We sell battery toys through general retailers and want a walking toy robot with an infrared remote control for next season.
It is for young children on smooth indoor floors, so it must bear rough handling.

1. Volume: 100,000 sets a year.
2. Robot, arms down, at any point of its stride: at most 240 mm high, 140 mm wide and 110 mm deep.
3. Robot, remote and all cells together: at most 350 g.
4. It walks forward and back at 40 mm/s or more. Each foot visibly leaves the floor, by 5 mm or more, and the body stays upright.
5. It does not fall at any point of its stride when the floor tilts by 5°.
6. A child holding the legs must not damage the drive.
7. By hand, the head turns 40° each way and the elbows bend 60°; shoulders and wrists turn all round. Each holds its pose.
8. Seven keys on the chest, each with its own sound, and a light in the face.
9. Both units run on AAA cells (IEC R03, up to 10.5 mm across and 44.5 mm long). The robot's supply is 4.5 V.
10. Cell doors open only with a tool, and their screws stay with the door.
11. The robot has a main switch that a fall on a flat floor cannot strike.
12. Remote: at most 100 x 50 x 30 mm, worked with one thumb, for forward and back. The robot stops when the thumb lifts. Range is 3 m from in front.
13. Nothing comes off or breaks under these loads: a 0.34 N m twist on head, forearm or foot at the end of its travel; a 70 N pull up on the head; 70 N on a hand, along the arm or sideways; 70 N on a foot, downward, backward or sideways.

## Design

**Standing on one foot without leaning**

The hard part is item 5. I expect about 220 g of robot with its centre of mass near 109 mm high. The legs hang on either side of the pelvis, so each foot's inner face lies 16 mm from the middle. When one foot lifts, the weight falls 16 mm outside the other.

The body could rock sideways, but a 16 mm shift at that height is a roll of 8°, and the brief wants it upright. Instead, each foot carries three flat prongs that reach 13.2 mm past the middle, under the body. The tipping angle sideways is then atan(13.2/109) = 6.9°.

The prongs of both feet lie in the same lanes, so one set must pass over the other. That ties the feet to a path: down, back, up, forward. They taper from 3.1 mm thick to 1.7 mm and clear each other by almost 3 mm, before play and sag.

**A long step from a small crank**

One motor turns a crankshaft with a crank at each end, half a turn apart. Two parallel cranks per leg would keep the soles level by themselves, but then step equals lift. A 19 mm step would need a throw of 9.5 mm and 2.2 N x 9.5 mm = 21 mN m, more than the 18 mN m that my drive gives at walking speed.

So each leg hangs on one crank of 3.2 mm throw, and a slot in its top slides on a fixed rod 45 mm above. The ankle lies 132 mm below the rod, so it moves 3.2 x 132/45 = 9.4 mm each way: 19 mm a step with only 6.4 mm of lift. The load on the crank falls to about 7 mN m.

The leg now swings atan(3.2/45) = 4.1° each way, and the foot must turn back as much. A flat link inside the leg does this, driven by an eccentric on the crank pin. It pulls on a lever of about 14 mm, and 14 x sin 4.1° = 1 mm, which is the eccentric's throw. Two stop pins at the ankle, at 5°, take overloads.

**Motor, gears and a child's grip**

At 71 rpm the robot takes 2.37 steps a second, or 45 mm/s. The motor is a bought brushed can, 17.1 by 22.8 mm: 4,700 rpm free and 2.35 mN m at stall, on 3.5 V. The board pulses 4.5 V down to that, which leaves some reserve as the cells run down.

Three spur stages of module 0.5 (8:32, 10:36, 10:36) give 51.84:1. The motor then runs at 3,680 rpm, where 2.35 x (1 - 3,680/4,700) = 0.51 mN m is left. Through the gears, at about 70% efficiency, that is 18 mN m at the crank against the 7 needed.

At stall the same sum gives 85 mN m, which would load the teeth whenever a child holds the legs. The last wheel therefore drives through six sprung ridges. With 6.6 N on a mean radius of 4.25 mm, 50° ramps and some friction, they slip near 60 mN m. Two clips on the shaft contain the spring's thrust, so the gearbox does not feel it. The crankshaft is 3 mm hexagon steel, which also sets the cranks opposite each other. Their 7 mm journals run in greased plastic bores; at 71 rpm that is enough.

**The leg bar, and where it falls short**

The bar between crank, rod and thigh takes the pulls on the leg. A backward pull of 70 N on the foot puts an estimated 70 MPa in it. Polypropylene yields near 30 MPa, so the bar is glass-filled nylon.

Sideways it is weak. At the waist it is a blade 4.5 mm thick and 12.8 mm wide, between the crank's web at 17 mm from the middle and the belly's wall at 22 mm. One newton at the foot gives 111 mm / 40 mm³ = 2.8 MPa, and more where the blade narrows. I expect it to break between 33 N (moist) and 50 N (dry). A blade for 70 N when moist needs 4.5 x √(70/33) = 6.6 mm, which this waist does not hold. So the waist must grow by 2.5 mm on each side, and the blade by as much, up past the motor where it is thinnest. At the waist it is then 7 mm thick and by the same rule breaks at 33 x (7/4.5)² = 80 N when moist. That is to be tested, as the 33 N is an estimate and so thick a moulding may hold voids; so is the gap to the rising thigh guards, which shrinks from 2.9 to 0.4 mm. That costs the robot its slim look.

**Shells and posed joints**

At 100,000 sets a year the body is injection moulded. Head, torso, limbs and feet are pairs of polypropylene halves with 1.5 mm walls, drafted and split so that most leave their tools in one direction; the upper arm's inner half needs slides round its grooved stub. Polypropylene dents where a stiffer plastic would crack. The black trims and the gearbox are ABS, and the gears, the clutch's moulded pieces and the cranks acetal. The forearm halves are alike front and back, so both arms share them.

Neck, shoulders and wrists are flanged stubs trapped between two halves. Ratchets would hold a pose only in steps; a squeezed O-ring on each stub holds it anywhere. The elbow turns on a moulded post, also with an O-ring. The neck stops at 45° to protect its wires, and the elbow at 72°.

**Power, sound and wires**

Three AAA cells lie in a bay moulded into the back. The door's M2 screw runs in a brass insert, and a nylon washer keeps it in the door. The slide switch sits in a recess, its lever ending 0.3 mm below the surface.

One board stands behind the chest. A soft silicone pad with seven keys presses its switches directly. Four plugs connect cells and switch, motor, speaker and head. They have 4, 2, 3 and 5 ways, so in a wrong socket a plug is either too wide to enter or visibly loose. Five wires pass through the hollow neck to the lamp and the infrared receiver, behind a tinted polycarbonate visor. No wire enters a limb.

In the remote, one rocking key closes a forward or a back switch, and the emitter shows at the nose.

**Putting it together**

Speaker, switch and contacts go into the rear torso half. The gearbox is built flat. Each leg is closed round its bar, crank and link, and the foot round the ankle; then the cranks are pressed on the shaft. Drive, head, board and arms are laid in from the front, and the chest closes over them with four screws from behind. Those four screws reopen it for repair. The set uses 41 screws, 37 of them 2.3 mm self-tappers.

**Check against the brief**

1. Volume: not shown yet. Moulding suits it, but tool cavities and cycle times have still to be worked out.
2. Size: met. 210 mm high at the top of a step, 125 mm wide over the forearms, 91 mm deep over both feet at full stride, against 240, 140 and 110.
3. Mass: met by estimate, 260 g of the 350 allowed; to be weighed.
4. Walking: 45 mm/s by calculation, against 40; slip on real floors is to be tested. Of the 6.4 mm of lift, 5 must remain after play and prong sag, which also let the body lean; how much they take must be worked out before release.
5. Tilt: 6.9° sideways by geometry, and atan((28.4 - 9.4)/109) = 9.9° fore and aft if the weight lies over the crankshaft. Play and prong sag take some of it, so to be tested.
6. Held legs: the clutch slips at 60 mN m, below the 85 that the motor can give; its life is to be tested.
7. Posing: ranges met, with 45° at the neck (40 asked), 72° at the elbows (60 asked) and full turns elsewhere, the wrists' with the arm swung clear of the leg. Holding is to be tested.
8. Keys and light: seven keys and a lamp are drawn, but the model's boards carry only plug sockets and the remote's emitter. Their switches and circuits have to be laid out, and the seven sounds are still to be programmed. The speaker's 10 ohm resistor takes 0.25² x 10 = 0.6 W while fully on and may run too hot; to be measured with the real sounds. It is rated for 1 W, as a fault in the sound output could leave it on.
9. Cells: met. A 10.5 mm cell has 11 mm of width and 10.8 mm under the door; a 44.5 mm one leaves its spring 49.8 - 1 - 44.5 = 4.3 mm. Three in series give 4.5 V.
10. Doors: a cross-head screw and tongues hold each shut, so a tool is needed. The 4 mm washer cannot pass the door's 2.1 mm hole; its grip on the thread is to be tested.
11. Switch: the lever ends 0.3 mm below the surface. Whether the wall gives more than that in a fall is to be tested.
12. Remote: size met, 91 x 40 x 25 mm with emitter and key, within 100 x 50 x 30. Range and the stop on release are to be tested.
13. Abuse:
   - Foot sideways: missed, about 33 to 50 N against 70.
   - Hand sideways: missed at the claw's tips. Pulled just below the wrist, the shoulder stub sees 70 N x 57 mm / 185 mm³ = 22 MPa, and polypropylene yields near 30. Its bore is 8 mm for this reason: one of 10.4 mm would leave 125 mm³ and 32 MPa. The thicker wall may sink under the O-ring. The elbow's lug is weaker: it sees 70 N x 35 mm / 92 mm³ = 27 MPa if its two leaves bend as one, and twice that if they slide on each other. At the tips, 21 mm lower, the stub sees about 30 MPa, before the notch of its groove, and the lug at least 70 N x 56 mm / 92 mm³ = 43 MPa. So the lug must become thicker or of a stronger plastic before release, and the notch and the 2 mm dowel between the leaves need their own sums. Both are to be tested.
   - Other pulls, the twists and drops: to be tested.

**Legs that a child could still break off**

The model that follows still has the thin blades. The wider waist would reach 27.5 mm from the middle under the chest, whose lower edge lies at 25.9 mm. How the two meet has still to be worked out, and so has the room for the thicker blade in the waist's rounded corners. This holds up the release: a snapped leg leaves sharp edges in a young child's hands.

design.py (build123d, millimetres) builds the pieces and their assembly, and ends with product, the parts list, where each made piece names the folder of its shop programs. Part 1 of 4:

FILE: design.py
"""Walking toy robot with an infrared remote. One motor swings both legs and keeps their soles level; head, arms and hands are posed by hand.

Head, torso, legs and feet are drawn standing upright, with heights taken from the floor. Limbs are drawn as the left one (+x).
"""
import functools
import math
from bisect import bisect
from itertools import accumulate
from typing import NamedTuple

from build123d import *


X, Y, Z = Vector(1, 0, 0), Vector(0, 1, 0), Vector(0, 0, 1)
FACE, FLANK, PLAN = (X, Z, Y), (Y, Z, X), (X, Y, Z)  # an outline's two axes, and the way it is drawn out
TRUNK, LIMB, SHOE = (Z, X, Y), (Z, Y, X), (Y, Z, X)  # a form's length, its width in the parting, and the mould's pull
FRONT = INNER = LOWER = -1
BACK = OUTER = UPPER = 1


class Form(NamedTuple):
    """A sculpted body. Rows: place along it, from and to across it, from and to along the pull."""
    axes: tuple
    rows: tuple
    full: tuple = (2.5, 2.5)  # of each half's section: 2 is an ellipse, 5 nearly square
    start: tuple = None  # an end's rounding: its length, and how much it takes off the width and off the height
    end: tuple = None
    parting: float = 0
    slant: float = 0  # of the parting, mm a mm


def centred(*rows):
    """Rows of height, half width, depth in front and depth behind."""
    return tuple((z, -half, half, -front, back) for z, half, front, back in rows)


def both_sides(*corners):
    """A symmetric outline from the corners of its +x half."""
    return [*corners, *((-u, *rest) for u, *rest in reversed(corners) if u)]


# ---- Mouldings and screws
WALL, DRAFT, RIB_DRAFT, PLAY = 1.5, 1.5, 0.6, 0.1
GRIP, SHAFT_GRIP = 0.08, 0.03  # interference of fits that locate: in shells, and on steel shafts; a barb, stake, clip or wall retains each such part
STUB_RING, WRIST_RING, ELBOW_RING, CORD, SQUEEZE = 13, 7, 4, 1, 0.15  # bores of the O-rings whose friction holds neck and shoulders, wrists, and elbows
STUB_R, WRIST_R = (ring / 2 + CORD - SQUEEZE - PLAY for ring in (STUB_RING, WRIST_RING))
PILOT_D, CLEAR_D, BOSS_D, WELL_D, TUBE_D = 1.8, 2.5, 4.4, 4.9, 7.2  # for 2.3 mm self-tapping screws
SPIGOT, SEAT = 0.7, 1.3  # a boss enters its well's end so far; the floor under a screw's head
LEG_SCREW, LONG_SCREW, SHORT_SCREW = 12, 8, 6  # each bites two diameters or more
LAP_SKIN, LAP_H = 0.7, 1.2  # a seam's stepped lip: the skin outside the rebate, and the tongue's height

# ---- Axes
NECK_Z, NECK_RANGE = 173.2, 45
SHOULDER_Z, UPPER_ARM, FOREARM, ARM_X = 155.7, 17, 35.6, 50.5
ELBOW_RANGE = (0, 72)
CRANK_Z, THROW = 103, 3.2
ROD_Y, ROD_RISE, ROD_D = -7.5, 45, 2.5  # guide rod, over the crankshaft
ROD_Z = CRANK_Z + ROD_RISE
HIP_Z, ANKLE_Z, ANKLE_STOP = 100.4, 13.5, 5  # the legs swing 4.1 degrees each way; the ankle's stops lie just beyond
FOOT_PIN_Y, FOOT_PIN_Z = 15, 9  # where the ankle link holds the foot
ECCENTRIC, ECCENTRIC_LEAD = 1, 81  # on the crank pin, in mm and degrees: through the link it turns the foot back as far as the leg swings

CRANK_POSE = 35  # the left crank pin, back from the top
SHOULDER_POSE, ELBOW_POSE, WRIST_POSE = (14, 57), (36, 62), (0, 25)

# ---- Head
HELMET = Form(TRUNK, centred((176.9, 11.2, 13.6, 10), (181, 12.8, 15.2, 13.4), (188, 14.3, 16.1, 15.5), (195, 14.8, 15.4, 15.8), (200, 13.9, 13.6, 14), (206.8, 11.4, 10.6, 10.8)),
              (2.8, 2.3), start=(1.2, 1.2, 1.2), end=(7, 9.6, 9))
JAW = Form(TRUNK, centred((176.2, 13.6, 7, 11.5), (181, 14.5, 7.6, 13), (190, 12.6, 6, 11)), (3, 3), start=(2.5, 2.5, 2.5))
CREST = [both_sides((5.7, 204, 0.5), (6.6, 207.9, 1.2), (0, 209.6, 14)), both_sides((5, 205.3, 0.5), (5.5, 207, 0.6), (0, 207.6, 14))]  # at the seam and at its ends
CREST_LENGTH = (10.6, 8.4)  # in front of the seam and behind it
BROW = both_sides((4.6, 200, 0.3), (6.4, 205.8, 0.3))
EAR_Z, EAR_R, EAR_X = 186.2, 5.4, 17.6
EAR_FIN = [(11.5, 188, 0), (16.5, 188, 0), (15.1, 202.2, 1), (11.5, 202.2, 0)]
CHIN = both_sides((3.7, 177.9, 0.4), (2.5, 184.2, 0.8))
VISOR = both_sides((9.7, 186.5, 3.5), (12, 198.2, 3), (4.6, 201.7, 1), (2.2, 200.7, 1))
VISOR_POST, VISOR_BACK_Y = (7.5, 193), -7.6
NECK_R, NECK_BORE_R, NECK_FLANGE_R, NECK_SEAT_Z, NECK_RING_Z = 10, 5.4, 9, 169.8, 171.4
NECK_LUG_AT, NECK_LUG_R = 9.2, 2
HEAD_SCREW_Z, LED_Z, RECEIVER_Z = 203.3, 196, 188.8
RECEIVER = (6, 3, 6.8)  # 38 kHz receiver module

# ---- Torso
CHEST = Form(TRUNK, centred((128, 25.9, 20.8, 14.6), (133, 26.8, 22, 15), (141, 31.2, 22.5, 16), (150, 31.3, 22.5, 16), (160, 30.6, 21.2, 16), (166, 30.1, 17.8, 14.6), (171.4, 29.2, 12, 11)),
             (4, 4), start=(1, 0.6, 1), end=(3, 9, 6))
BELLY = Form(TRUNK, centred((86.3, 22, 5, 12.6), (89.5, 22.4, 10.4, 13.6), (95, 23, 14.4, 14), (104, 23.3, 16.4, 14), (113, 23.5, 17.3, 14), (128, 25, 18.6, 13.8), (144, 25, 18.8, 13.6)), (4.2, 4.2))
PELVIS_X, WAIST_Z = 16.2, 113.3
HIP_WING, HIP_WING_Y = [(14, 93, 0), (20.4, 114.5, 0), (14, 114.5, 0)], -12.4
COLLAR = both_sides((7.8, 163.4, 2), (18.6, 169.4, 2), (19.2, 176, 0), (15.2, 176, 0), (14.8, 170.2, 1.5), (6.9, 165.4, 1.5))
SHOULDER_RING_R, SHOULDER_RING_X = 13.5, 33.7
DISC_Z, DISC_R, DISC_Y = 142.7, 6.2, -26
TONGUE = both_sides((9.5, 126, 0), (7.3, 131.5, 3), (7.1, 139.5, 0))  # the notch between the chest plates
KEY_DECK, KEY_DECK_Y = both_sides((14.5, 131, 2), (20.6, 142, 8), (20.8, 152, 10), (12.5, 162.4, 14)), -23.2
KEYS = [[(-4.6, 153.8, 1.2), (4.6, 153.8, 1.2), (4.6, 160.1, 1), (-4.6, 160.1, 1)],
        [(6.1, 154.6, 1), (10.6, 151.7, 1), (15.2, 155.2, 0.8), (11.4, 158.8, 6), (6.1, 160.2, 0.8)],
        [(11.6, 150.2, 1), (12.2, 144.6, 1), (18.2, 143.7, 0.8), (18.5, 149.4, 6), (16.4, 154, 0.8)],
        [(11.6, 143, 1), (9.2, 136.6, 1.2), (13.9, 133.8, 1.2), (17.6, 142.1, 0.8)]]
KEYS += [[(-u, v, r) for u, v, r in key] for key in KEYS[1:]]
KEY_TOP_Y = -25.2
PANEL = both_sides((12.6, 89.6, 0.6), (15.2, 113.6, 0), (18, 114.6, 0.4), (18.1, 127.4, 0.4), (8.6, 127.4, 0), (7, 131.5, 3), (6.8, 137.4, 0.3), (3.6, 135.6, 3), (0, 134.8, 5))
PANEL_PLATE = both_sides((4.6, 112.6, 1), (9.6, 122.6, 1), (5.2, 127, 1), (0, 125.2, 1))
PANEL_GROOVES = [((s * x0, z0), (s * x1, z1)) for s in (1, -1) for x0, z0, x1, z1 in ((17, 126.4, 6, 116.4), (10, 120, 14.2, 114.8))]
CODPIECE = Form(TRUNK, centred((86.6, 1.6, 12.6, 1), (90.5, 8, 15.8, 1), (98, 10, 19.2, 1), (106, 10.6, 20.4, 1), (111.5, 9, 19.8, 1)), (3.4, 3))
PANEL_PEGS, PANEL_BACK_Y = ((105, -14.2), (123, -16)), -9.4  # each stud's height and the seat of its staked head
PACK, PACK_Y = both_sides((29.8, 119.5, 2.5), (29.8, 161.2, 3.5), (14.4, 161.2, 1.6), (14, 166.8, 3)), 25.6
TORSO_SCREWS = [(s * x, z, y) for s in (1, -1) for x, z, y in ((20.5, 165.4, 0), (11.2, 91.3, 0))]
SPEAKER_Z, SPEAKER_Y, SPEAKER_D, SPEAKER_H = 105.5, 18.5, 28, 5
SPEAKER_RIM, SPEAKER_RIM_H, SPEAKER_SHEET, SPEAKER_TRAY, SPEAKER_FLOOR, SPEAKER_CUP, SPEAKER_VENT = 2, 0.6, 0.5, 2.6, 22, 13.5, 2.2  # as sold
SWITCH_X, SWITCH_Z, SWITCH_BODY, SWITCH_TRAVEL = -5.4, 162.4, (11.6, 4, 5), 2.5
SWITCH_LEVER, SWITCH_PITCH = (2.5, 2, 4), 2.5  # as sold
SWITCH_RECESS = (10.4, 4.6, 2.8)  # the lever ends below the pack's face, so a fall doesn't strike it
BOARD_Y, BOARD_T, BOARD_W, BOARD_Z = -15.2, 1.2, 41, (133, 161)
BOARD_SCREWS, PAD_PEGS = ([(s * x, z) for s in (1, -1)] for x, z in ((15.8, 156), (6.4, 148.6)))  # on posts of the rear half; pegs of the front half carry the key pad
PAD_PEG_D, POST_CORE_D = 2.6, 2.2
GEARBOX_SEAT, GEARBOX_EAR_T = (-4, 5.2, 153.5), 2  # where the gearbox is screwed to the rear half
PLUGS = {"motor": (-9, 157, 1, 2), "head": (-0.9, 157, 1, 5), "power": (8.2, 157, 1, 4), "speaker": (-11, 137, -1, 3)}  # x, z, facing up or down, and ways, of which no two plugs have the same number
SOCKET, SOCKET_H, PLUG_NOSE, PLUG_GRIP = (-1.7, 2.55), 2.9, (1.9, 3), 2  # JST SH, side entry: from its back to its mouth; the plug's thickness and length inside, and its length outside
TACT_H, KEY_GAP = 2.5, 0.2  # height of the boards' key switches and the gap over them

# ---- Battery bays, for IEC R03 (AAA) cells of 10.5 x 44.5 at most
CELL_D, CELL_L, CELL_PITCH = 10.3, 44.3, 11
CONTACT_T, CONTACT_W, CONTACT_H, TAIL_W, TAIL_BARB = 0.5, 8, 9, 3, 0.3
TAIL_L, TAIL_EYE = {1: 3.8, 2: 2.4}, (2.3, 1)  # by the cells that a contact serves; an end contact's eye for its wire, depth and diameter
CELL_SPRING = dict(wire=0.5, outer=6.5, active_coils=3, free_length=8.5, fitted_length=4.5)
BAY_L, BAY_DEPTH, BAY_WALL, DOOR_T, DOOR_LEDGE = CELL_L + CELL_SPRING["fitted_length"] + 2 * CONTACT_T, 12.3, 1.3, 1.5, 0.9
BAY_Z, DOOR_SCREW_X, DOOR_CUP_R, DOOR_CUP_DEPTH = 141.3, 6.5, 3.4, 3
DOOR_WASHER, DOOR_INSERT = (4, 0.4), (3, 3)  # diameter and length: the washer that keeps the screw in the door, and the knurled M2 insert

# ---- Arms
ARM_PARTING, ARM_SLANT, ARM_FACE_X = 43.2, -0.36, 35
SHOULDER = Form(LIMB, ((-9, -10.6, 10.6, 37.4, 57.6), (-5.5, -12.4, 12.4, 34.4, 57.4), (0, -13.2, 13.2, 33.8, 55.8), (6, -12.4, 12.4, 33.6, 52.6), (12.4, -10.6, 10.6, 33.6, 48.4)),
                (4.5, 2.4), start=(0.8, 0.7, 0.7), end=(6.5, 8, 3.5), parting=ARM_PARTING, slant=ARM_SLANT)
FIN = Form(LIMB, ((5, -9.6, 9.6, 33, 43.6), (11, -7.8, 7.8, 33, 42.2), (15.8, -5.8, 5.8, 33, 39.6)), (5, 5), end=(0.6, 0.6, 0.4), parting=ARM_PARTING, slant=ARM_SLANT)
ELBOW_R, ELBOW_X, NUB_R = 7, (42.6, 56.4), 2.6
OVAL = [(-7.5, -6.8, 6.5), (7.5, -6.8, 6.5), (6.6, 8.4, 6), (-6.6, 8.4, 6)]
STUB_END_X, STUB_FLANGE_R, STUB_FLANGE_X, STUB_RING_X = 28.4, 8.7, (30.4, 32), 32.9
LUG_R, LUG_T, LUG_NECK, LUG_PLAY = 5, 3.8, 4.8, 0.15  # the forearm's eye in the elbow
LUG_ROOT, LUG_FLARE, LUG_KEY_Z = -7.7, 0.55, -5.2  # a dowel keys the lug's two leaves, so that they bend as one
FOREARM_FORM = Form(LIMB, ((-FOREARM, -10.6, 10.6, -10.8, 11.3), (-28, -11.4, 11.4, -11.3, 11.7), (-19, -11.8, 11.8, -11.6, 11.8), (LUG_ROOT, -11.2, 11.2, -11, 11.2)), (3, 3.2), start=(2, 2, 2), end=(5, 4.5, 4.5))
FOREARM_SCREW_Z, FOREARM_PIN_Z = -25, -14
WRIST_FLANGE_R, WRIST_BORE_D = 5.6, 4.8
PALM = [(-5.4, -0.3, 2), (8.2, -0.3, 2), (9.5, -10.8, 2), (-0.4, -11.8, 2), (-6.6, -7, 2)]
FINGERS = [(0.6, -8, 1.6), (9, -8, 1.6), (8.8, -17, 6), (0.2, -24.2, 6), (-8.8, -24.8, 1.6), (-9.3, -20, 1.6), (-3, -17.5, 2), (0, -12.2, 2)]
THUMB = [(-5.6, -4.6, 1), (-1.6, -9.6, 1), (-6.2, -15.8, 2.2), (-9.4, -12.6, 2.2)]
KNUCKLES = ((8, -17.4), (0.6, -23.9), (-7.9, -8.6))  # creases across the fingers and the thumb
HAND_HALF, HAND_SCREW, HAND_PIN = 7, (3.6, 0, -6.4), (4, 0, -15.8)

# ---- Legs
LEG_X, LEG_FACE_X = 28, 17.3
THIGH = Form(LIMB, ((58, -9.5, 9.5, 19.6, 36.4), (70, -11.8, 11.6, 17.4, 38.6), (80, -13, 12, 17.6, 38.4), (90, -12.4, 12, 17.8, 38.2), (99, -9.6, 9.6, 19.6, 36), (105, -5, 5, 22.5, 33)), (2.7, 2.7), parting=LEG_X)
HIP_R, HIP_TOP, GUARD_TOP = 8.6, HIP_Z + 6.2, 108.6
GUARD = Form(LIMB, ((83, -5, 5, 26.2, 40), (92, -9.2, 9.2, 26.2, 38.9), (102, -10.2, 10.2, 26.2, 37.7), (GUARD_TOP, -9.2, 9.2, 26.2, 37)), (3, 5), start=(1, 1, 0.6), end=(3, 3, 1), parting=LEG_X)
KNEE_Z, KNEE_R, KNEE_X = 65.6, 8.2, (13.3, 41.3)
KNEE_CAP = Form(LIMB, ((54.6, -16.8, 2, 16.6, 39.2), (72.6, -17.4, 2, 16.6, 39.2)), (2.2, 2.2), start=(10, 5.5, 9.6), end=(6.4, 3.6, 8), parting=LEG_X)
SHIN = Form(LIMB, ((6, -11, 11, 19, 41), (19.5, -12.4, 12.4, 18.4, 42.6), (27, -13.2, 14, 15.8, 44), (37, -14, 16.5, 13.6, 44.6), (47, -14.2, 17.5, 12.4, 44.4), (54, -13, 15.5, 13.8, 42.4), (59, -10.6, 11, 17.4, 38.6)),
            (3.2, 3.2), start=(1, 1, 1), end=(1, 1.5, 1.5), parting=LEG_X)
KNEE_RIM = both_sides((7.6, 53.2, 9), (12.4, 57.6, 0))  # a terrace on the shin, round the knee cap
KNEE_TRIM = both_sides((5, 72.7, 6), (9.2, 70.2, 0.4), (8.9, 73, 0.6), (5.5, 75.6, 1.5), (5.4, 84.6, 2.2))
KNEE_TAB_T, KNEE_TAB_H = 1.3, 6  # the trim's tab, which a leg screw passes through
SHIN_TRIM = [(18.6, 23.4, 0.8), (LEG_X, 23, 0), (39.8, 23.4, 0.8), (39.8, 42, 2.5), (LEG_X, 42.6, 0), (17.8, 41.6, 2.5)]
SHIN_TRIM_BACK_Y = -7.4
LEG_SCREWS = (HIP_Z - 12, 77.6, 33)  # heights; the upper two hold the leg bar
BAR_X, BAR_T, BAR_W, BAR_TOP_X, BAR_DRAFT = 17.1, 4.5, 12.8, (18.6, 22.6), 8  # the leg bar's blade at the waist, and where it passes the motor
HUB_R, HUB_Z, HUB_POCKET_R = 6.8, (HIP_Z - 7, HIP_Z + 4.2), 3.7  # the bar's hub round the crank pin
PLATE_T, PLATE_W, FLANGE_T, FLANGE_X = 2.6, 12.4, 2.2, 21  # its channel inside the thigh
CRANK_PIN_D, CRANK_WEB_R, CRANK_WASHER = 6.8, 5.2, (6.5, 0.5)  # the washer head of its screw keeps link and leg on the crank
LINK_X, LINK_T, LINK_W, LINK_EYES_R = LEG_X + 0.2, 2.4, 3.6, (3.6, 3)
LINK_Y, LINK_BENDS, FOOT_PIN_D = 5.4, (HIP_Z - 10, 22), 3  # the ankle link runs behind the leg's screws
BAR_SEAT_X, BAR_PLAY = LEG_X - KNEE_TAB_T / 2, 0.2
ANKLE_PIN_D, ANKLE_STOP_Y, ANKLE_STOP_D = 5, 7.2, 3.6

# ---- Feet
FOOT_X, FOOT_FACE_X, FOOT_FLOOR = 30, 16, 2
SOLE, SOLE_T = [(FOOT_FACE_X, -35.3, 0), (FOOT_X, -35.8, 0), (44, -31.8, 22), (56.4, -22.6, 8), (56, -12, 9), (50, -4, 3), (49, 16, 20), (44, 35.4, 9), (FOOT_X, 36, 0), (FOOT_FACE_X, 35.4, 5)], 3.4
INSTEP = Form(SHOE, ((-34.9, 1.4, 4.6, 14, 34), (-31, -2.4, 8.4, 13, 43), (-22.5, -7, 13, 13, 53.6), (-14, -9.6, 15.6, 13, 54.6), (-4, -10, 16, 13, 47), (16, -10, 16, 13, 46), (27, -8, 14, 13, 44.6), (34.6, -3, 9, 15, 40)),
              (3.6, 2.3), end=(2, 2, 3), parting=FOOT_X)
CUFF = Form(LIMB, ((1, -20.6, 19.6, 13.4, 49), (15, -19.2, 18.6, 13.4, 48.2), (31, -17, 17.6, 13.6, 46.4)), (3.4, 3), parting=FOOT_X)
CUFF_TOP = [(-25, 31), (-16.6, 28.6), (-13.4, 23.4), (-7, 20.4), (8, 20.4), (25, 23)]  # its rim, from the side
ANKLE_CAP_R, ANKLE_CAP_X, ANKLE_CAP_TILT = 7.8, 51, 17
PRONGS = (((-35.3, -30.4), (-34.2, -31.2)), ((-6.4, 1.6), (-4.6, -0.6)), ((22.6, 29.8), (25, 28.4)))  # from and to at the root, and at the tip
PRONG_TIP_X, PRONG_T = -13.2, (3.1, 1.7)
FOOT_SCREWS = ((-20, 7.2), (24.4, 7.2))
SOLE_PADS, PAD_D, PAD_NECK_D, PAD_T, PAD_PROUD = (-27, 27), 8, 5, 1.1, 0.25  # along the seam

# ---- Gearbox; its pieces are drawn along z, which lies along the robot's x
MODULE, BACKLASH, PINION_W = 0.5, 0.1, 4.2
STAGES = ((8, 32), (10, 36), (10, 36))  # pinion and wheel, from the motor down: 51.84 to 1
SHIFT = 0.4  # profile shift of the pinions; the wheels give it back
CENTRES = [MODULE * (p + w) / 2 + BACKLASH for p, w in STAGES]
SECOND_AT, FIRST_AT, MOTOR_AT = accumulate(reversed(CENTRES))  # along the train from the crankshaft
TRAIN_LEAN = 2.5
MOTOR_D, MOTOR_L, MOTOR_FRONT, MOTOR_BOSS_D, MOTOR_HOLES, MOTOR_TABS, MOTOR_SHAFT = 17.1, 22.8, 4.5, 6.15, 10.2, 12.1, (1.5, 8.6)
SHAFT_D, CRANKSHAFT_AF, CRANKSHAFT_L, ROD_L = 2, 3, 31, 56
ROD_SLEEVE_D, ROD_GRIP, CRADLE_END = 5, 4, -15.5  # the guide rod's knurl is pressed into the end of the case's sleeve, and the chest's shoulder seats stop both its ends
CLIPS_AT, CLIP_GROOVE_D, CLIP_D, CLIP_T, CLIP_PLAY = (-9.1, 4.4), 2.3, 6, 0.6, 0.05  # between two DIN 6799 clips, which take the clutch spring's thrust
SHAFT_CHAMFER = 0.4
CASE_SPLIT, CASE_FLOOR, CASE_WALL = 6, -1.8, 1.3
WAVE_WASHER, MOTOR_SEAT = (2.2, 5, 0.5), CASE_SPLIT + 0.6  # DIN 137, under the motor's screws
JOURNAL_D, JOURNAL_FROM, BEARING_R, BEARING_END, CRANK_FLANGE = 7, 10, 5, PELVIS_X - PLAY, (PELVIS_X + PLAY, BAR_X - PLAY)
CLUTCH_FACE, CLUTCH_R, CLUTCH_TEETH, CLUTCH_RISE, CLUTCH_SLEEVE_D, WHEEL_W = 2.2, 5.5, 6, 0.7, 5, 2.6
SPRING_SEAT, SPRING_SPIGOT = (6.7, 0.8), (5.1, 2)  # diameter and length: carries the clutch spring's whole end coil, and centres it
CLUTCH_SPRING = dict(wire=0.6, outer=6.5, active_coils=4, free_length=12, fitted_length=CLUTCH_FACE - WHEEL_W - CLIPS_AT[0] - SPRING_SEAT[1])
CASE_SCREWS = ((5.2, 11.6), (-5.9, -10.7), (MOTOR_AT + 12.6, 0))

# ---- Remote, drawn lying on its back with its nose to +y
REMOTE = both_sides((20.6, -44, 19), (19.6, -8, 40), (18.8, -2, 40), (19.6, 44, 18.5))
REMOTE_TOP, REMOTE_BOTTOM = 8.6, -14.8
REMOTE_KEY_Y, REMOTE_KEY_R, REMOTE_TACT = 23.6, 14, 7.4
REMOTE_RIBS, REMOTE_RIB_PITCH = (11.8, 9.7, 8), 3.5  # on each half of the key
REMOTE_INSERT = both_sides((4.6, -13, 2), (6.6, 8.4, 0.6))
REMOTE_INSERT_Z, REMOTE_INSERT_PEGS = REMOTE_TOP - 0.5, (4.6, -10.2)
REMOTE_BAY_Y, REMOTE_SCREWS, REMOTE_BOARD_Z, REMOTE_LED_Y = -8.4, (-25, -4), 1.25, 41.4
REMOTE_POSTS, REMOTE_BOARD_SCREWS, REMOTE_NOSE_SCREWS, REMOTE_CLAMPS, EMITTER_HOLES = (
    [(s * x, y) for s in (1, -1)] for x, y in ((9, REMOTE_KEY_Y), (8.6, 30.6), (6.2, 39), (11.6, 12.4), (1.27, 37.6)))
EMITTER_HOLE_D, REMOTE_TAB = 0.9, (3.4, 39.6)  # the board's tab for the emitter's leads: half width and end
REMOTE_PLACE = (-28.6, 92)  # on the floor behind the robot


# ======== Modelling aids

def slope(degrees):
    return math.tan(math.radians(degrees))


def spot(axes, a, b, c):
    return axes[0] * a + axes[1] * b + axes[2] * c


def between(rows, t):
    """A row at t, on curves that pass through the given rows and never overshoot them."""
    k = min(max(bisect([r[0] for r in rows], t) - 1, 0), len(rows) - 2)
    rate = lambda j, i: (rows[j + 1][i] - rows[j][i]) / (rows[j + 1][0] - rows[j][0])
    h = rows[k + 1][0] - rows[k][0]
    s, out = (t - rows[k][0]) / h, []
    for i in range(1, 5):
        near = [rate(min(max(j, 0), len(rows) - 2), i) for j in (k - 1, k, k + 1)]
        p, q = (2 * a * b / (a + b) if a * b > 0 else 0 for a, b in zip(near, near[1:]))
        out.append((1 + 2 * s) * (1 - s) ** 2 * rows[k][i] + s * (1 - s) ** 2 * h * p + s * s * (3 - 2 * s) * rows[k + 1][i] + s * s * (s - 1) * h * q)
    return out


def stations(form, side, wall):
    """Evenly spaced sections, a wall further in: place, reach to either side, reach against and along the pull."""
    first, last = form.rows[0][0], form.rows[-1][0]
    spread = lambda a, b: [a + (b - a) * (1 - math.cos(math.pi * k / 240)) / 2 for k in range(241)]
    table = []
    for t in spread(first, last):
        u0, u1, w0, w1 = between(form.rows, t)
        row = [-u0, u1, -w0, w1]
        for rounding, gone in ((form.start, t - first), (form.end, last - t)):
            if rounding and gone < rounding[0]:
                loss = (1 - math.sqrt(1 - (0.97 * (1 - gone / rounding[0])) ** 2)) / 0.757
                row = [v - loss * r for v, r in zip(row, (rounding[1], rounding[1], rounding[2], rounding[2]))]
        table.append((t, *row))
    if wall:  # the path of a ball that rolls along the outline
        ends = wall if wall > 0 else 0.9 * wall
        rolled = lambda t, i: (min if wall > 0 else max)(r[i] - math.copysign(math.sqrt(wall ** 2 - (r[0] - t) ** 2), wall) for r in table if abs(r[0] - t) < abs(wall))
        table = [(t, *(rolled(t, i) for i in (1, 2, 3, 4))) for t in spread(first + ends, last - ends)]
        table = [r for r in table if r[1] + r[2] > 1.5 and r[3 + (side > 0)] - side * (form.parting + form.slant * r[0]) > 0.3]
    run = [0, *accumulate(math.hypot(b[0] - a[0], max(abs(q - p) for p, q in zip(a[1:], b[1:]))) for a, b in zip(table, table[1:]))]
    count, out = min(max(round(run[-1] / 1.5), 12), 36), []
    for k in range(count + 1):
        j = min(bisect(run, run[-1] * k / count), len(run) - 1)
        f = (run[-1] * k / count - run[j - 1]) / (run[j] - run[j - 1])
        out.append([p + f * (q - p) for p, q in zip(table[j - 1], table[j])])
    return out


def past(wall):
    """The room inside a half shell reaches a little past the parting."""
    return 0.5 if wall > 0.5 else 0


@functools.cache
def half(form, side, wall=0.0):
    """The solid half of a form on one side of its parting, with draft; with a wall, what lies so far inside it (outside, if negative)."""
    rows, arches = stations(form, side, wall), []
    handle = (8 * 2 ** (-1 / form.full[side > 0]) - 4) / 3
    for t, left, right, *tops in rows:
        base = form.parting + form.slant * t - side * past(wall)
        high, middle = tops[side > 0] - side * base, (right - left) / 2
        reach, lean = (right + left) / 2, min(slope(DRAFT) * high, (right + left) / 6)
        tilt = slope(DRAFT) * (1 - 2 * (t - rows[0][0]) / (rows[-1][0] - rows[0][0]))
        poles = [(reach, 0), (reach - lean * handle, high * handle), ((reach - lean) * handle, high)]
        poles += [(-u, h) for u, h in reversed(poles)]
        arches.append(Edge.make_bspline([spot(form.axes, t + tilt * h, middle + u, base + side * h) for u, h in poles], [0, 0, 0, 0, 1, 1, 2, 2, 2, 2], 3))
    skin = Shell.make_loft([Wire([arch]) for arch in arches]).face()
    rims = skin.edges().sort_by(lambda e: side * ((e @ 0.5).dot(form.axes[2]) - form.slant * (e @ 0.5).dot(form.axes[0])))
    chords = [Edge.make_line(e @ 0, e @ 1) for e in rims[2:]]
    solid = Solid(Shell([skin, Face(Wire([*rims[:2], *chords])), *(Face(Wire([e, c])) for e, c in zip(rims[2:], chords))]))
    return solid.fix()


def outline(axes, corners, level, inset=0.0):
    """A polygon with rounded corners (u, v, radius), drawn so much further in."""
    points = [Vector(u, v) for u, v, _ in corners]
    turn = math.copysign(1, sum(a.cross(b).Z for a, b in zip(points, points[1:] + points[:1])))
    ways = [((p - points[k - 1]).normalized(), (points[(k + 1) % len(points)] - p).normalized()) for k, p in enumerate(points)]
    points = [p + Z.cross(a + b) * (turn * inset / (1 + a.dot(b))) for p, (a, b) in zip(points, ways)]
    bends = [math.atan2(a.cross(b).Z, a.dot(b)) for a, b in ways]
    legs = [r and max(r - inset * math.copysign(1, bend * turn), 0.2) * math.tan(abs(bend) / 2) for (_, _, r), bend in zip(corners, bends)]
    fits = [min(1, 0.98 * (p - points[k - 1]).length / (legs[k] + legs[k - 1] or 1e-9)) for k, p in enumerate(points)]
    path = []
    for k, (p, (a, b)) in enumerate(zip(points, ways)):
        leg = legs[k] * min(fits[k], fits[(k + 1) % len(points)])
        flat = [p - a * leg, p + (b - a).normalized() * (leg * math.tan(abs(bends[k]) / 4)), p + b * leg] if leg else [p]
        path.append([spot(axes, q.X, q.Y, level) for q in flat])
    edges = []
    for here, then in zip(path, path[1:] + path[:1]):
        edges += [Edge.make_three_point_arc(*here)] if len(here) > 1 else []
        edges.append(Edge.make_line(here[-1], then[0]))
    return Wire(edges)


def prism(axes, corners, start, end, draft=DRAFT, inset=0.0, edge=0.0):
    """An outline drawn out from start to end, narrowing by its draft, with the far edge rounded."""
    solid = Solid.make_loft([outline(axes, corners, start, inset), outline(axes, corners, end, inset + abs(end - start) * slope(draft))], ruled=True)
    if edge > 0:
        solid = solid.fillet(edge, solid.faces().sort_by(lambda f: abs(f.center().dot(axes[2]) - end))[0].edges())
    return solid


def oblong(u0, u1, v0, v1, r=0.0):
    return [(u0, v0, r), (u1, v0, r), (u1, v1, r), (u0, v1, r)]


def strip(a, b, wide):
    """The outline of a straight strip between two points."""
    a, b = Vector(a), Vector(b)
    out = Z.cross(b - a).normalized() * (wide / 2)
    return [(p.X, p.Y, 0) for p in (a - out, b - out, b + out, a + out)]


def block(x0, x1, y0, y1, z0, z1):
    (x0, x1), (y0, y1), (z0, z1) = sorted((x0, x1)), sorted((y0, y1)), sorted((z0, z1))
    return Solid.make_box(x1 - x0, y1 - y0, z1 - z0, Plane(origin=(x0, y0, z0)))


def turned(at, way, *profile):
    """A solid of revolution from its (radius, distance) pairs along the way."""
    at, out = Vector(at), way.cross(Vector(3, 5, 7)).normalized()
    points = [at + out * r + way * s for r, s in ((0, profile[0][1]), *profile, (0, profile[-1][1]))]
    return Solid.revolve(Face(Wire.make_polygon(points)), 360, Axis(at, way))


def peg(at, way, d, start, end, draft=RIB_DRAFT):
    """A round post or hole that is d across at its end and widens toward its start."""
    return turned(at, way, (d / 2 + abs(end - start) * slope(draft), start), (d / 2, end))


def beyond(way, level):
    """All that lies further along the way than level."""
    return Solid.make_box(600, 600, 300, Plane(Plane(way * level, z_dir=way).from_local_coords((-300, -300, 0)), z_dir=way))


def depth_to(shape, at, way):
    """How far the shape's skin lies from a point inside it."""
    return max((p - Vector(at)).dot(way) for p, _ in shape.find_intersection_points(Axis(at, way)))


# A screwed joint lies at "at"; "way" points from the boss to the screw's head.
def boss(at, way, length=30):
    return peg(at, way, BOSS_D, -length, SPIGOT)


def spigot(at, way):
    return turned(at, way, (BOSS_D / 2 - 0.02, -1), (BOSS_D / 2 - 0.02, SPIGOT - 0.25), (BOSS_D / 2 - 0.27, SPIGOT))


def pilot(at, way, depth):
    mouth = PILOT_D / 2 + 0.03
    return turned(at, way, (mouth - depth * slope(RIB_DRAFT), -depth), (mouth, SPIGOT - 0.35), (mouth + 0.4, SPIGOT + 0.1))


def tube(at, way, length=30):
    return peg(at, way, TUBE_D, length, 0)


def well(at, way, length=30):
    socket, seat = BOSS_D / 2 + 0.05, SPIGOT + SEAT
    return turned(at, way, (socket + 0.2, -0.05), (socket, 0.2), (socket, SPIGOT), (CLEAR_D / 2, SPIGOT), (CLEAR_D / 2, seat), (WELL_D / 2, seat), (WELL_D / 2 + length * slope(RIB_DRAFT), length))


def screw_at(at, way):
    return Plane(Vector(at) + way * (SPIGOT + SEAT), z_dir=way).location


def dowel(at, way, d=2, length=3):
    return turned(at, way, (d / 2, -1), (d / 2, length - 0.4), (d / 2 - 0.3, length))


def dowel_hole(at, way, d=2, depth=4, draft=0.0):
    return turned(at, way, (d / 2 + 0.4, -0.1), (d / 2, 0.3), (d / 2 - depth * slope(draft), depth))


def ring_groove(r, ring, at):
    """The part of a stub's profile that holds an O-ring."""
    return (r, at - 0.7 * CORD), (ring / 2, at - 0.64 * CORD), (ring / 2, at + 0.64 * CORD), (r, at + 0.7 * CORD)


def seam_face(form, inset):
    """The section of a form on its parting, so far inside its skin."""
    base = half(form, BACK, inset).faces().filter_by(GeomType.PLANE).sort_by(SortBy.AREA)[-1]
    return base.moved(Location(form.axes[2] * past(inset)))


def lap(section, way, tongue):
    """A seam's stepped lip: the tongue, or the rebate that takes it. section(inset) is the shell's outline on the parting."""
    outer, inner, high = (LAP_SKIN + PLAY / 2, WALL - PLAY / 2, LAP_H) if tongue else (LAP_SKIN, WALL + 2 * PLAY, LAP_H + PLAY)
    return Solid.extrude((section(outer) - section(inner)).face(), way * high)


def mirrored(piece):
    with BuildPart() as other:
        add(piece)
        mirror(about=Plane.YZ, mode=Mode.REPLACE)
    return other.part


# ======== Head

HEAD_SCREW = (0, 0, HEAD_SCREW_Z)


@functools.cache
def head_form(side, wall=0.0):
    neck_r = NECK_R - wall * 1.4
    with BuildPart() as form:
        add(half(HELMET, side, wall))
        if wall:
            bore = NECK_BORE_R + (WALL - wall) / 2
            add(turned((0, 0, EAR_Z), X, (EAR_R - wall - 0.8, wall + 0.3 - EAR_X), (EAR_R - wall, 0), (EAR_R - wall - 0.8, EAR_X - wall - 0.3)) - beyond(Y * -side, past(wall)))
            neck = turned((0, 0, 0), Z, (bore, NECK_SEAT_Z - 6), (bore, NECK_Z + 1.2), (neck_r, NECK_Z + 2.2), (neck_r, 180))
        else:
            add(half(JAW, side))
            neck = turned((0, 0, 0), Z, (NECK_BORE_R - 1, NECK_SEAT_Z - 2.7), (NECK_FLANGE_R, NECK_SEAT_Z - 2.4), (NECK_FLANGE_R, NECK_SEAT_Z - 0.25), (STUB_R, NECK_SEAT_Z - 0.1),
                          *ring_groove(STUB_R, STUB_RING, NECK_RING_Z), (STUB_R, NECK_Z + 0.1), (NECK_R + 0.4, NECK_Z + 0.35), (NECK_R - 0.3, 179))
        add(neck - beyond(Y * -side, past(wall)))
    return form.part


def head_lap(tongue):
    """From each ear up to the crest."""
    ring, more = lap(functools.partial(seam_face, HELMET), Y, tongue), 0 if tongue else 0.3
    return [ring & block(s * (4.6 - more), s * 20, -1, 3, EAR_Z + EAR_R - more, 210) for s in (1, -1)]


def head_shell(side, inside):
    """Helmet half with crest, ear cups and ear fins."""
    with BuildPart() as shell:
        add(head_form(side))
        add(Solid.make_loft([outline(FACE, CREST[0], 0), outline(FACE, CREST[1], side * CREST_LENGTH[side > 0])], ruled=True))
        for s in (1, -1):
            add(turned((0, 0, EAR_Z), X * s, (EAR_R + 0.3, 11), (EAR_R, EAR_X - 0.9), (EAR_R - 0.6, EAR_X - 0.3), (1, EAR_X)) - beyond(Y * -side, 0))
            add(prism(FACE, [(s * u, v, r) for u, v, r in EAR_FIN], 0, side * 2.8, 8))
        add(head_form(side, WALL).cut(*inside), mode=Mode.SUBTRACT)
    return shell.part


@functools.cache
def make_head_front():
    with BuildPart() as head:
        add(head_shell(FRONT, [boss(HEAD_SCREW, Y)]))
        add([prism(FACE, corners, -3, -18, 1) & half(HELMET, FRONT, -rise) - half(HELMET, FRONT, 0.5) for corners, rise in ((CHIN, 0.6), (BROW, 0.3))])
        add([spigot(HEAD_SCREW, Y), *head_lap(tongue=True)])
        add(prism(FACE, VISOR, -4, -20, -0.6), mode=Mode.SUBTRACT)
        add(pilot(HEAD_SCREW, Y, 6.8), mode=Mode.SUBTRACT)
    return head.part


@functools.cache
def make_head_back():
    wide, deep, high = RECEIVER
    holder = prism(FACE, oblong(-4.4, 4.4, RECEIVER_Z - high / 2 - 1.3, LED_Z + 4.4, 1.5), 0, 20, -RIB_DRAFT)
    posts = [peg((s * VISOR_POST[0], 0, VISOR_POST[1]), Y, 2.6, 20, 0) for s in (1, -1)]
    lug = [(NECK_LUG_R * s, y, r) for s, y, r in ((1, 7, 0), (1, NECK_LUG_AT + NECK_LUG_R, NECK_LUG_R), (-1, NECK_LUG_AT + NECK_LUG_R, NECK_LUG_R), (-1, 7, 0))]
    with BuildPart() as head:
        add(head_shell(BACK, [tube(HEAD_SCREW, Y), holder, *posts]))
        add(prism(PLAN, lug, NECK_SEAT_Z - 2.7, NECK_SEAT_Z - 0.9, 0))  # stops the neck before the wires twist
        add([well(HEAD_SCREW, Y), *head_lap(tongue=False)], mode=Mode.SUBTRACT)
        add(turned((0, 0, LED_Z), Y, (2.1, -0.1), (1.9 - GRIP / 2, 0.15), (1.9 - GRIP / 2, 1), (1.65, 1), (1.55, 13)), mode=Mode.SUBTRACT)
        add(prism(FACE, oblong(-wide / 2, wide / 2, RECEIVER_Z - high / 2, RECEIVER_Z + high / 2), -1, deep, 0, -PLAY), mode=Mode.SUBTRACT)
        add(prism(FACE, oblong(-2.4, 2.4, RECEIVER_Z - 2.6, RECEIVER_Z + 2.6, 0.6), 0, 13, 0.6), mode=Mode.SUBTRACT)
        add(prism(FACE, oblong(-2.2, 2.2, RECEIVER_Z - 6, RECEIVER_Z), -1, deep - 0.4, 1), mode=Mode.SUBTRACT)  # the receiver's leads
        add(prism(FACE, oblong(-5, 5, LED_Z - 0.9, LED_Z + 0.9), -1, 8.5, 0.6), mode=Mode.SUBTRACT)  # the lamp's leads
    return head.part


def visor_room(more=0.0):
    """The lens is hollow inside a rim."""
    between_rims = prism(FACE, both_sides((6, 182, 0), (10, 196.8, 2), (5.6, 199.2, 2)), 1, -20, 1, -0.2 - more)
    return half(HELMET, FRONT, WALL + 1.2 - more) & between_rims


@functools.cache
def make_visor():
    """A lens in the helmet's window. Its lips bear on the wall from inside, and two posts rest on the rear half; a sleeve and two blades keep lamp and receiver in their seats."""
    lips = [prism(FACE, corners, VISOR_BACK_Y, -20, 1) for corners in (oblong(-6, 6, 185.1, 188, 1), *([(s * u, v, r) for u, v, r in ((4, 199.8, 0.4), (7.2, 199, 0.4), (7.2, 201.4, 0.6), (4, 202.6, 0.6))] for s in (1, -1)))]
    with BuildPart() as visor:
        add(half(HELMET, FRONT, 0.15) & prism(FACE, VISOR, VISOR_BACK_Y, -20, 0.6, 0.03))
        for lip in lips:
            add(half(HELMET, FRONT, WALL + 0.05) & lip)
        add(visor_room(), mode=Mode.SUBTRACT)
        add([peg((s * VISOR_POST[0], 0, VISOR_POST[1]), -Y, 2, 12.6, 0) for s in (1, -1)])
        add(peg((0, 0, LED_Z), -Y, 5.5, 13.4, PLAY))
        add([prism(FACE, oblong(*sorted((s * 1.9, s * 3)), RECEIVER_Z + 1.8, LED_Z - 0.4), -PLAY, -14.2, -RIB_DRAFT) for s in (1, -1)])
        add(peg((0, 0, LED_Z), -Y, 3, -1, 12.4), mode=Mode.SUBTRACT)
    return visor.part


# ======== Battery bays. Their frame: x along the cells, z outward, z = 0 at the outer face

def bay_width(cells):
    return cells * CELL_PITCH


def cell_rows(cells):
    return [(k - (cells - 1) / 2) * CELL_PITCH for k in range(cells)]


CELL_LEVEL = -BAY_DEPTH + 5.3


def bay_walls(cells):
    wide = bay_width(cells) / 2 + DOOR_LEDGE
    return prism(PLAN, oblong(-BAY_L / 2, BAY_L / 2, -wide, wide, 0.4), -BAY_DEPTH - BAY_WALL, 1, -RIB_DRAFT, -BAY_WALL)


def bay_room(cells):
    """The pocket, with a ledge for the door and two short, low ribs between each two cells."""
    wide = bay_width(cells) / 2
    with BuildPart() as room:
        add(prism(PLAN, oblong(-BAY_L / 2, BAY_L / 2, -wide, wide, 0.4), -BAY_DEPTH, 1, -0.6))
        add(prism(PLAN, oblong(-BAY_L / 2 - 0.2, BAY_L / 2 + 0.2, -wide - DOOR_LEDGE, wide + DOOR_LEDGE, 0.6), -DOOR_T, 1, -1))
        for y in cell_rows(cells - 1):
            for x in (-14, 14):
                add(prism(PLAN, oblong(x - 4, x + 4, y - 1.1, y + 1.1), -BAY_DEPTH - 0.1, -BAY_DEPTH + 2.6, 12), mode=Mode.SUBTRACT)
    return room.part


def tail_slots(cells):
    ends = [(s * (BAY_L / 2 - CONTACT_T / 2), y) for s in (1, -1) for y in cell_rows(cells)]
    return [prism(PLAN, oblong(x - CONTACT_T / 2, x + CONTACT_T / 2, y - TAIL_W / 2, y + TAIL_W / 2), -BAY_DEPTH - BAY_WALL - 0.1, -BAY_DEPTH + 0.1, 0, GRIP / 2) for x, y in ends]


class Door(NamedTuple):
    """A door's half sizes, where its screw stands past its +y edge, and where its tongues leave the -y edge."""
    across: float
    along: float
    screw_x: float
    tongues: tuple

    @property
    def screw(self):
        return Vector(self.screw_x, self.along + DOOR_CUP_R + 0.3, 0)


ROBOT_DOOR = Door(BAY_L / 2 + 0.05, bay_width(3) / 2 + DOOR_LEDGE - 0.15, -DOOR_SCREW_X, (-19.5, 19.5))
REMOTE_DOOR = Door(bay_width(2) / 2 + DOOR_LEDGE - 0.15, BAY_L / 2 + 0.05, 0, (0,))
INSERT_TOP = -DOOR_CUP_DEPTH - DOOR_WASHER[1]
INSERT_END = INSERT_TOP - DOOR_INSERT[1]


def door_tab(door):
    return [(door.screw_x + s * DOOR_CUP_R, y, r) for s, y, r in ((1, door.along - 1, 0), (1, door.screw.Y + DOOR_CUP_R, 3.3), (-1, door.screw.Y + DOOR_CUP_R, 3.3), (-1, door.along - 1, 0))]


def tongue_window(door, x):
    """A notch from outside and a slot from inside; where they meet, a tongue passes under the wall."""
    return block(x - 2.7, x + 2.7, -door.along - 0.2, -door.along + 1.4, -DOOR_T - 1.5, 0.5), prism(PLAN, oblong(x - 2.6, x + 2.6, -door.along - 2.4, -door.along + 1.2), -DOOR_T - 0.02, -BAY_DEPTH - 2, -RIB_DRAFT)


def insert_boss(door):
    return peg(door.screw, Z, DOOR_INSERT[0] + 3.2, 0, INSERT_END - 1.2, 1)


def door_cuts(door):
    """What a shell gives up for its door: the tab's recess, the insert's seat and the tongues' windows."""
    r = DOOR_INSERT[0] / 2
    seat = turned(door.screw, Z, (r + 0.3, INSERT_TOP + 0.05), (r, INSERT_TOP - 0.3), (r, INSERT_END), (1.15, INSERT_END), (1.15, INSERT_END - 2))
    return [prism(PLAN, door_tab(door), INSERT_TOP, 1, -1, -0.15), seat, *(cut for x in door.tongues for cut in tongue_window(door, x))]


def door_piece(door):
    with BuildPart() as piece:
        add(prism(PLAN, oblong(-door.across, door.across, -door.along, door.along, 0.6), -DOOR_T, 0, 1))
        add(prism(PLAN, door_tab(door), 0, -DOOR_CUP_DEPTH, 1))
        for x in door.tongues:
            add(prism(FLANK, [(-door.along + 1.1, -1, 0), (-door.along + 1.1, -DOOR_T - 1.1, 0), (-door.along - 1.5, -DOOR_T - 1.1, 0), (-door.along - 1.5, -DOOR_T - 0.4, 0),
                              (-door.along - 0.6, -DOOR_T - 0.05, 0), (-door.along + 0.05, -DOOR_T - 0.05, 0), (-door.along + 0.05, -1, 0)], x - 2.4, x + 2.4, 0))
        with Locations(door.screw):
            CounterBoreHole(1.05, 2.25, DOOR_CUP_DEPTH - 1.2)
        with Locations((0, door.along - 6, 0)), GridLocations(0, 2, 1, 3):  # finger grip
            Box(10, 1, 0.6, mode=Mode.SUBTRACT)
    return piece.part


@functools.cache
def make_battery_door():
    return door_piece(ROBOT_DOOR)


def contact_outline(cells):
    """A contact plate for one cell or two, with a tail under each whose barbs catch behind the bay's floor."""
    wide, catch = CONTACT_W / 2 + (cells - 1) * CELL_PITCH / 2, -BAY_WALL - 0.15
    edge = [(TAIL_W / 2, 0, 0), (TAIL_W / 2, catch, 0), (TAIL_W / 2 + TAIL_BARB, catch, 0), (TAIL_W / 2 + TAIL_BARB, catch - 0.2, 0), (TAIL_W / 2 - 0.3, -TAIL_L[cells], 0.3)]
    tails = [(y + s * u, v, r) for y in cell_rows(cells) for s in (-1, 1) for u, v, r in edge[::-s]]
    return [*tails, (wide, 0, 0.5), (wide, CONTACT_H, 1.5), (-wide, CONTACT_H, 1.5), (-wide, 0, 0.5)]


def contact(cells):
    with BuildPart() as plate:
        with BuildSketch():
            add(Face(outline(PLAN, contact_outline(cells), 0)))
            if cells == 1:
                with Locations((0, -TAIL_EYE[0])):
                    Circle(TAIL_EYE[1] / 2, mode=Mode.SUBTRACT)
        extrude(amount=CONTACT_T)
    return plate.part


def make_end_contact():
    return contact(1)


def make_link_contact():
    return contact(2)


def coil(spring):
    with BuildPart() as part:
        with BuildSketch():
            Circle(spring["outer"] / 2)
            Circle(spring["outer"] / 2 - spring["wire"], mode=Mode.SUBTRACT)
        extrude(amount=spring["fitted_length"])
    return part.part


def make_cell_spring():
    return coil(CELL_SPRING)


# ======== Torso

BAY = Plane((0, PACK_Y, BAY_Z), x_dir=-X, z_dir=Y).location
SPEAKER_AT = (0, 0, SPEAKER_Z)
SWITCH_Y = PACK_Y - SWITCH_RECESS[2] - WALL  # its front
BACK_POSTS = [*((x, BOARD_Y + BOARD_T + SPIGOT, z) for x, z in BOARD_SCREWS), Vector(GEARBOX_SEAT) + Y * SPIGOT]
SPEAKER = Plane((0, SPEAKER_Y, SPEAKER_Z), x_dir=X, z_dir=Y).location

def hip_notch(s, side, wall):
    """The corner that a thigh swings in; in front, a thin wing of the shell stands before it."""
    notch = prism(FACE, [(s * u, v, r) for u, v, r in oblong(PELVIS_X, 40, 70, WAIST_Z, 0.6)], -side, side * 25, -1, -wall)
    return notch - prism(FACE, [(s * u, v, r) for u, v, r in HIP_WING], HIP_WING_Y, -30, 1) if side == FRONT and not wall else notch


@functools.cache
def torso_form(side, wall=0.0):
    base, other_side = -side * past(wall), beyond(Y * -side, past(wall))
    with BuildPart() as form:
        add(half(CHEST, side, wall))
        if side == FRONT:
            add(prism(FACE, KEY_DECK, -19 + wall, KEY_DECK_Y + wall * 1.1, 22, -0.8 + wall * 0.6))
            add(prism(FACE, TONGUE, -14, -28, -1.5, -wall), mode=Mode.SUBTRACT)
            ring = [(DISC_R + 1.2, 15), (DISC_R + 1, 23.9), (DISC_R + 0.5, 24.1), (DISC_R + 0.4, 23.5), (DISC_R, 23.5), (DISC_R - 0.1, -DISC_Y - 0.7), (DISC_R - 0.9, -DISC_Y - 0.1), (1, -DISC_Y)]
            add(turned((0, 0, DISC_Z), -Y, *([(DISC_R - wall, 15), (DISC_R - wall - 0.3, -DISC_Y - wall)] if wall else ring)))
        else:
            add(prism(FACE, PACK, base, PACK_Y - wall, 1, wall, edge=1.4 - wall))
            bore = [(SPEAKER_D / 2 + 0.5, base), (SPEAKER_D / 2 + 0.15, SPEAKER_Y), (12.2, SPEAKER_Y), (12, SPEAKER_Y + 1)]
            cup = [(SPEAKER_D / 2 + 1.95 - wall, base), (SPEAKER_D / 2 + 1.5 - wall, SPEAKER_Y + 1.2 - wall / 2), (SPEAKER_D / 2 - wall, SPEAKER_Y + 2.5 - wall)]
            add(turned(SPEAKER_AT, Y, *(bore if wall == WALL else cup)))
        add(half(BELLY, side, wall).cut(*(hip_notch(s, side, wall) for s in (1, -1))))
        for s in (1, -1):
            r, x = SHOULDER_RING_R - wall, SHOULDER_RING_X - wall
            add(turned((0, 0, SHOULDER_Z), X * s, (r + 0.1, 26), (r - 0.1, x - 0.9), (r - 0.7, x - 0.2), (4, x)) - other_side)
        add(turned((0, 0, 0), Z, *([(15.2 - wall * 1.45, 166.5), (13.1 - wall * 1.45, NECK_SEAT_Z + WALL - wall)] if wall else [(15.4, 166), (11, NECK_Z - 0.25), (STUB_R - 1, NECK_Z + 0.05)])) - other_side)
    return form.part


def torso_ribs(side):
    """What both halves have inside: the neck's seat and an inner seat for each shoulder stub."""
    seats = [prism(FACE, oblong(*sorted((s * (STUB_END_X + 0.3), s * (STUB_FLANGE_X[0] - 0.2))), SHOULDER_Z - 10.4, SHOULDER_Z + 10.4), 0, side * 24, -RIB_DRAFT) for s in (1, -1)]
    return [prism(FACE, oblong(-13, 13, NECK_SEAT_Z, 176), -side, side * 20, -RIB_DRAFT), *seats]


def bar_way(s, side):
    """The slot in the waist that guides a leg bar, with a lead-in at the seam. Above it the belly's wall is relieved for the blade."""
    near, far, reach = BAR_X - 0.3, BAR_X + BAR_T + BAR_PLAY, BAR_W / 2 + THROW + (side == FRONT)
    corners = [(near - 0.3, -1, 0), (near - 0.3, 0, 0), (near, 0.8, 0), (near + 0.1, reach, 0.4), (far - 0.08, reach - 0.8, 0.6), (far, 0.8, 0), (far + 0.3, 0, 0), (far + 0.3, -1, 0)]
    slot = prism(PLAN, [(s * x, side * y, r) for x, y, r in corners], WAIST_Z - 1, WAIST_Z + 8, 0)
    return [slot, half(BELLY, FRONT, WALL - 0.45) & block(s * 19, s * 26, 1, -14, WAIST_Z + 3, 131)] if side == FRONT else [slot]


def torso_openings(side):
    """The notches in the rim: neck, shoulders, crank bearings and leg bars."""
    cuts = [peg((0, 0, 0), Z, 2 * (STUB_R + PLAY), NECK_SEAT_Z - 1, NECK_Z + 1, 0)]
    for s in (1, -1):
        cuts += [peg((0, 0, SHOULDER_Z), X * s, 2 * (STUB_R + PLAY), STUB_END_X - 0.5, SHOULDER_RING_X + 1, 0), peg((0, 0, CRANK_Z), X * s, 2 * BEARING_R + PLAY, PELVIS_X - 3, PELVIS_X + 0.5, 0), *bar_way(s, side)]
    return cuts


def torso_lap(tongue):
    """Round the crotch, up the flanks and over the shoulders."""
    more = 0 if tongue else 0.3
    crotch, flanks = (lap(lambda inset: Face(outline(FACE, corners, 0, inset)), Y, tongue) for corners in (oblong(-PELVIS_X, PELVIS_X, BELLY.rows[0][0], WAIST_Z, 1.8), PACK))
    top = lap(functools.partial(seam_face, CHEST), Y, tongue)
    laps = [crotch & block(-20, 20, -1, 3, 80, CRANK_Z - BEARING_R - 1.5 + more)]
    for s in (1, -1):
        laps += [flanks & block(s * (25.4 - more), s * 35, -1, 3, 110, 137 + more), top & block(s * (14.4 - more), s * (26 + more), -1, 3, 166, 175)]
    return laps


def key_windows():
    return [prism(FACE, key, -18, -26, 0.6, -0.2) for key in KEYS]


@functools.cache
def make_torso_front():
    joints = [(x, y, z) for x, z, y in TORSO_SCREWS]
    near, far = (BAR_TOP_X[1] + BAR_PLAY + thick for thick in (0, 2))
    rod_ribs = [prism(FACE, oblong(*sorted((s * near, s * end)), low, high), ROD_Y + 4, -25, -RIB_DRAFT)  # each backs a leg bar's head and the rod's end, and is tied to the flank
                for s in (1, -1) for end, low, high in ((far, ROD_Z - 6, ROD_Z + 6), (STUB_END_X + 1, ROD_Z - 4, ROD_Z - 2.4))]
    pegs = [peg((x, 0, z), Y, PAD_PEG_D, -25, BOARD_Y - 1) for x, z in PAD_PEGS]
    inside = [*torso_ribs(FRONT), *(boss(at, Y) for at in joints), *pegs, *(peg((0, 0, z), Y, 5.4, -20, y, 3) for z, y in PANEL_PEGS)]
    with BuildPart() as shell:
        add(torso_form(FRONT))
        add(prism(FACE, COLLAR, 0, -25, 1) & half(CHEST, FRONT, -1.1))
        add(prism(FACE, oblong(-29.8, 29.8, 119.5, 140, 2.5), 0, -WALL, 2))  # closes the battery pack's corners
        add([prism(FACE, oblong(x - 0.6, x + 0.6, 169.5, 172.4, 0.4), -9, -12.9, 2) for x in (-3, 0, 3)])  # throat ribs
        add(torso_form(FRONT, WALL).cut(*inside).cut(*rod_ribs), mode=Mode.SUBTRACT)
        add([spigot(at, Y) for at in joints] + torso_lap(tongue=True))
        add(torso_openings(FRONT), mode=Mode.SUBTRACT)
        add(key_windows(), mode=Mode.SUBTRACT)
        add([pilot(at, Y, depth_to(half(CHEST if at[2] > WAIST_Z else BELLY, FRONT), at, -Y) - 3) for at in joints], mode=Mode.SUBTRACT)
        add([peg((0, 0, z), Y, 2.6, -21, -13, 0) for z, _ in PANEL_PEGS], mode=Mode.SUBTRACT)
        r = (ROD_D + PLAY) / 2
        slot = [(ROD_Y + 5, ROD_Z - r - 0.5, 0), (ROD_Y + 5, ROD_Z + r + 0.5, 0), (ROD_Y - r, ROD_Z + r, r - 0.05), (ROD_Y - r, ROD_Z - r, r - 0.05)]
        add([prism(FLANK, slot, s * (near - 1), s * (far + 1), 0) for s in (1, -1)], mode=Mode.SUBTRACT)
    return shell.part


def grille():
    rings = [(r * math.cos(2 * math.pi * k / n), r * math.sin(2 * math.pi * k / n)) for r, n in ((0, 1), (3.6, 6), (7.1, 12), (10.6, 18)) for k in range(n)]
    return [peg((x, 0, SPEAKER_Z + z), Y, 2.3, SPEAKER_Y + 0.5, SPEAKER_Y + 3, 0) for x, z in rings]


def switch_lugs(staked):
    """Two posts at the switch's ends, which are heat-staked over its back."""
    (long, _, high), thick, over, head = SWITCH_BODY, 2, 1.2, 1.4
    back, lugs = SWITCH_Y - high, []
    for s in (1, -1):
        end = SWITCH_X + s * (long - GRIP) / 2
        rise = head if staked else head * (thick + over) / thick
        lugs.append(prism(FACE, oblong(*sorted((end, end + s * thick)), SWITCH_Z - 1.5, SWITCH_Z + 1.5), back + 2, back - rise, RIB_DRAFT))
        lugs += [block(end - s * over, end + s * 0.2, back, back - head, SWITCH_Z - 1.4, SWITCH_Z + 1.4)] * staked
    return lugs


def switch_recess(more=0.0):
    long, wide, deep = SWITCH_RECESS
    return prism(FACE, oblong(SWITCH_X - long / 2, SWITCH_X + long / 2, SWITCH_Z - wide / 2, SWITCH_Z + wide / 2, 1.5), PACK_Y - deep - more, PACK_Y + 1, -3, -more)


def post_cores(more=0.0):
    """The board's long posts are hollow from the battery bay."""
    return [peg((x, 0, z), Y, POST_CORE_D + 2 * more, PACK_Y - BAY_DEPTH + 0.5, BOARD_Y + BOARD_T + LONG_SCREW + 1 - more) for x, z in BOARD_SCREWS]
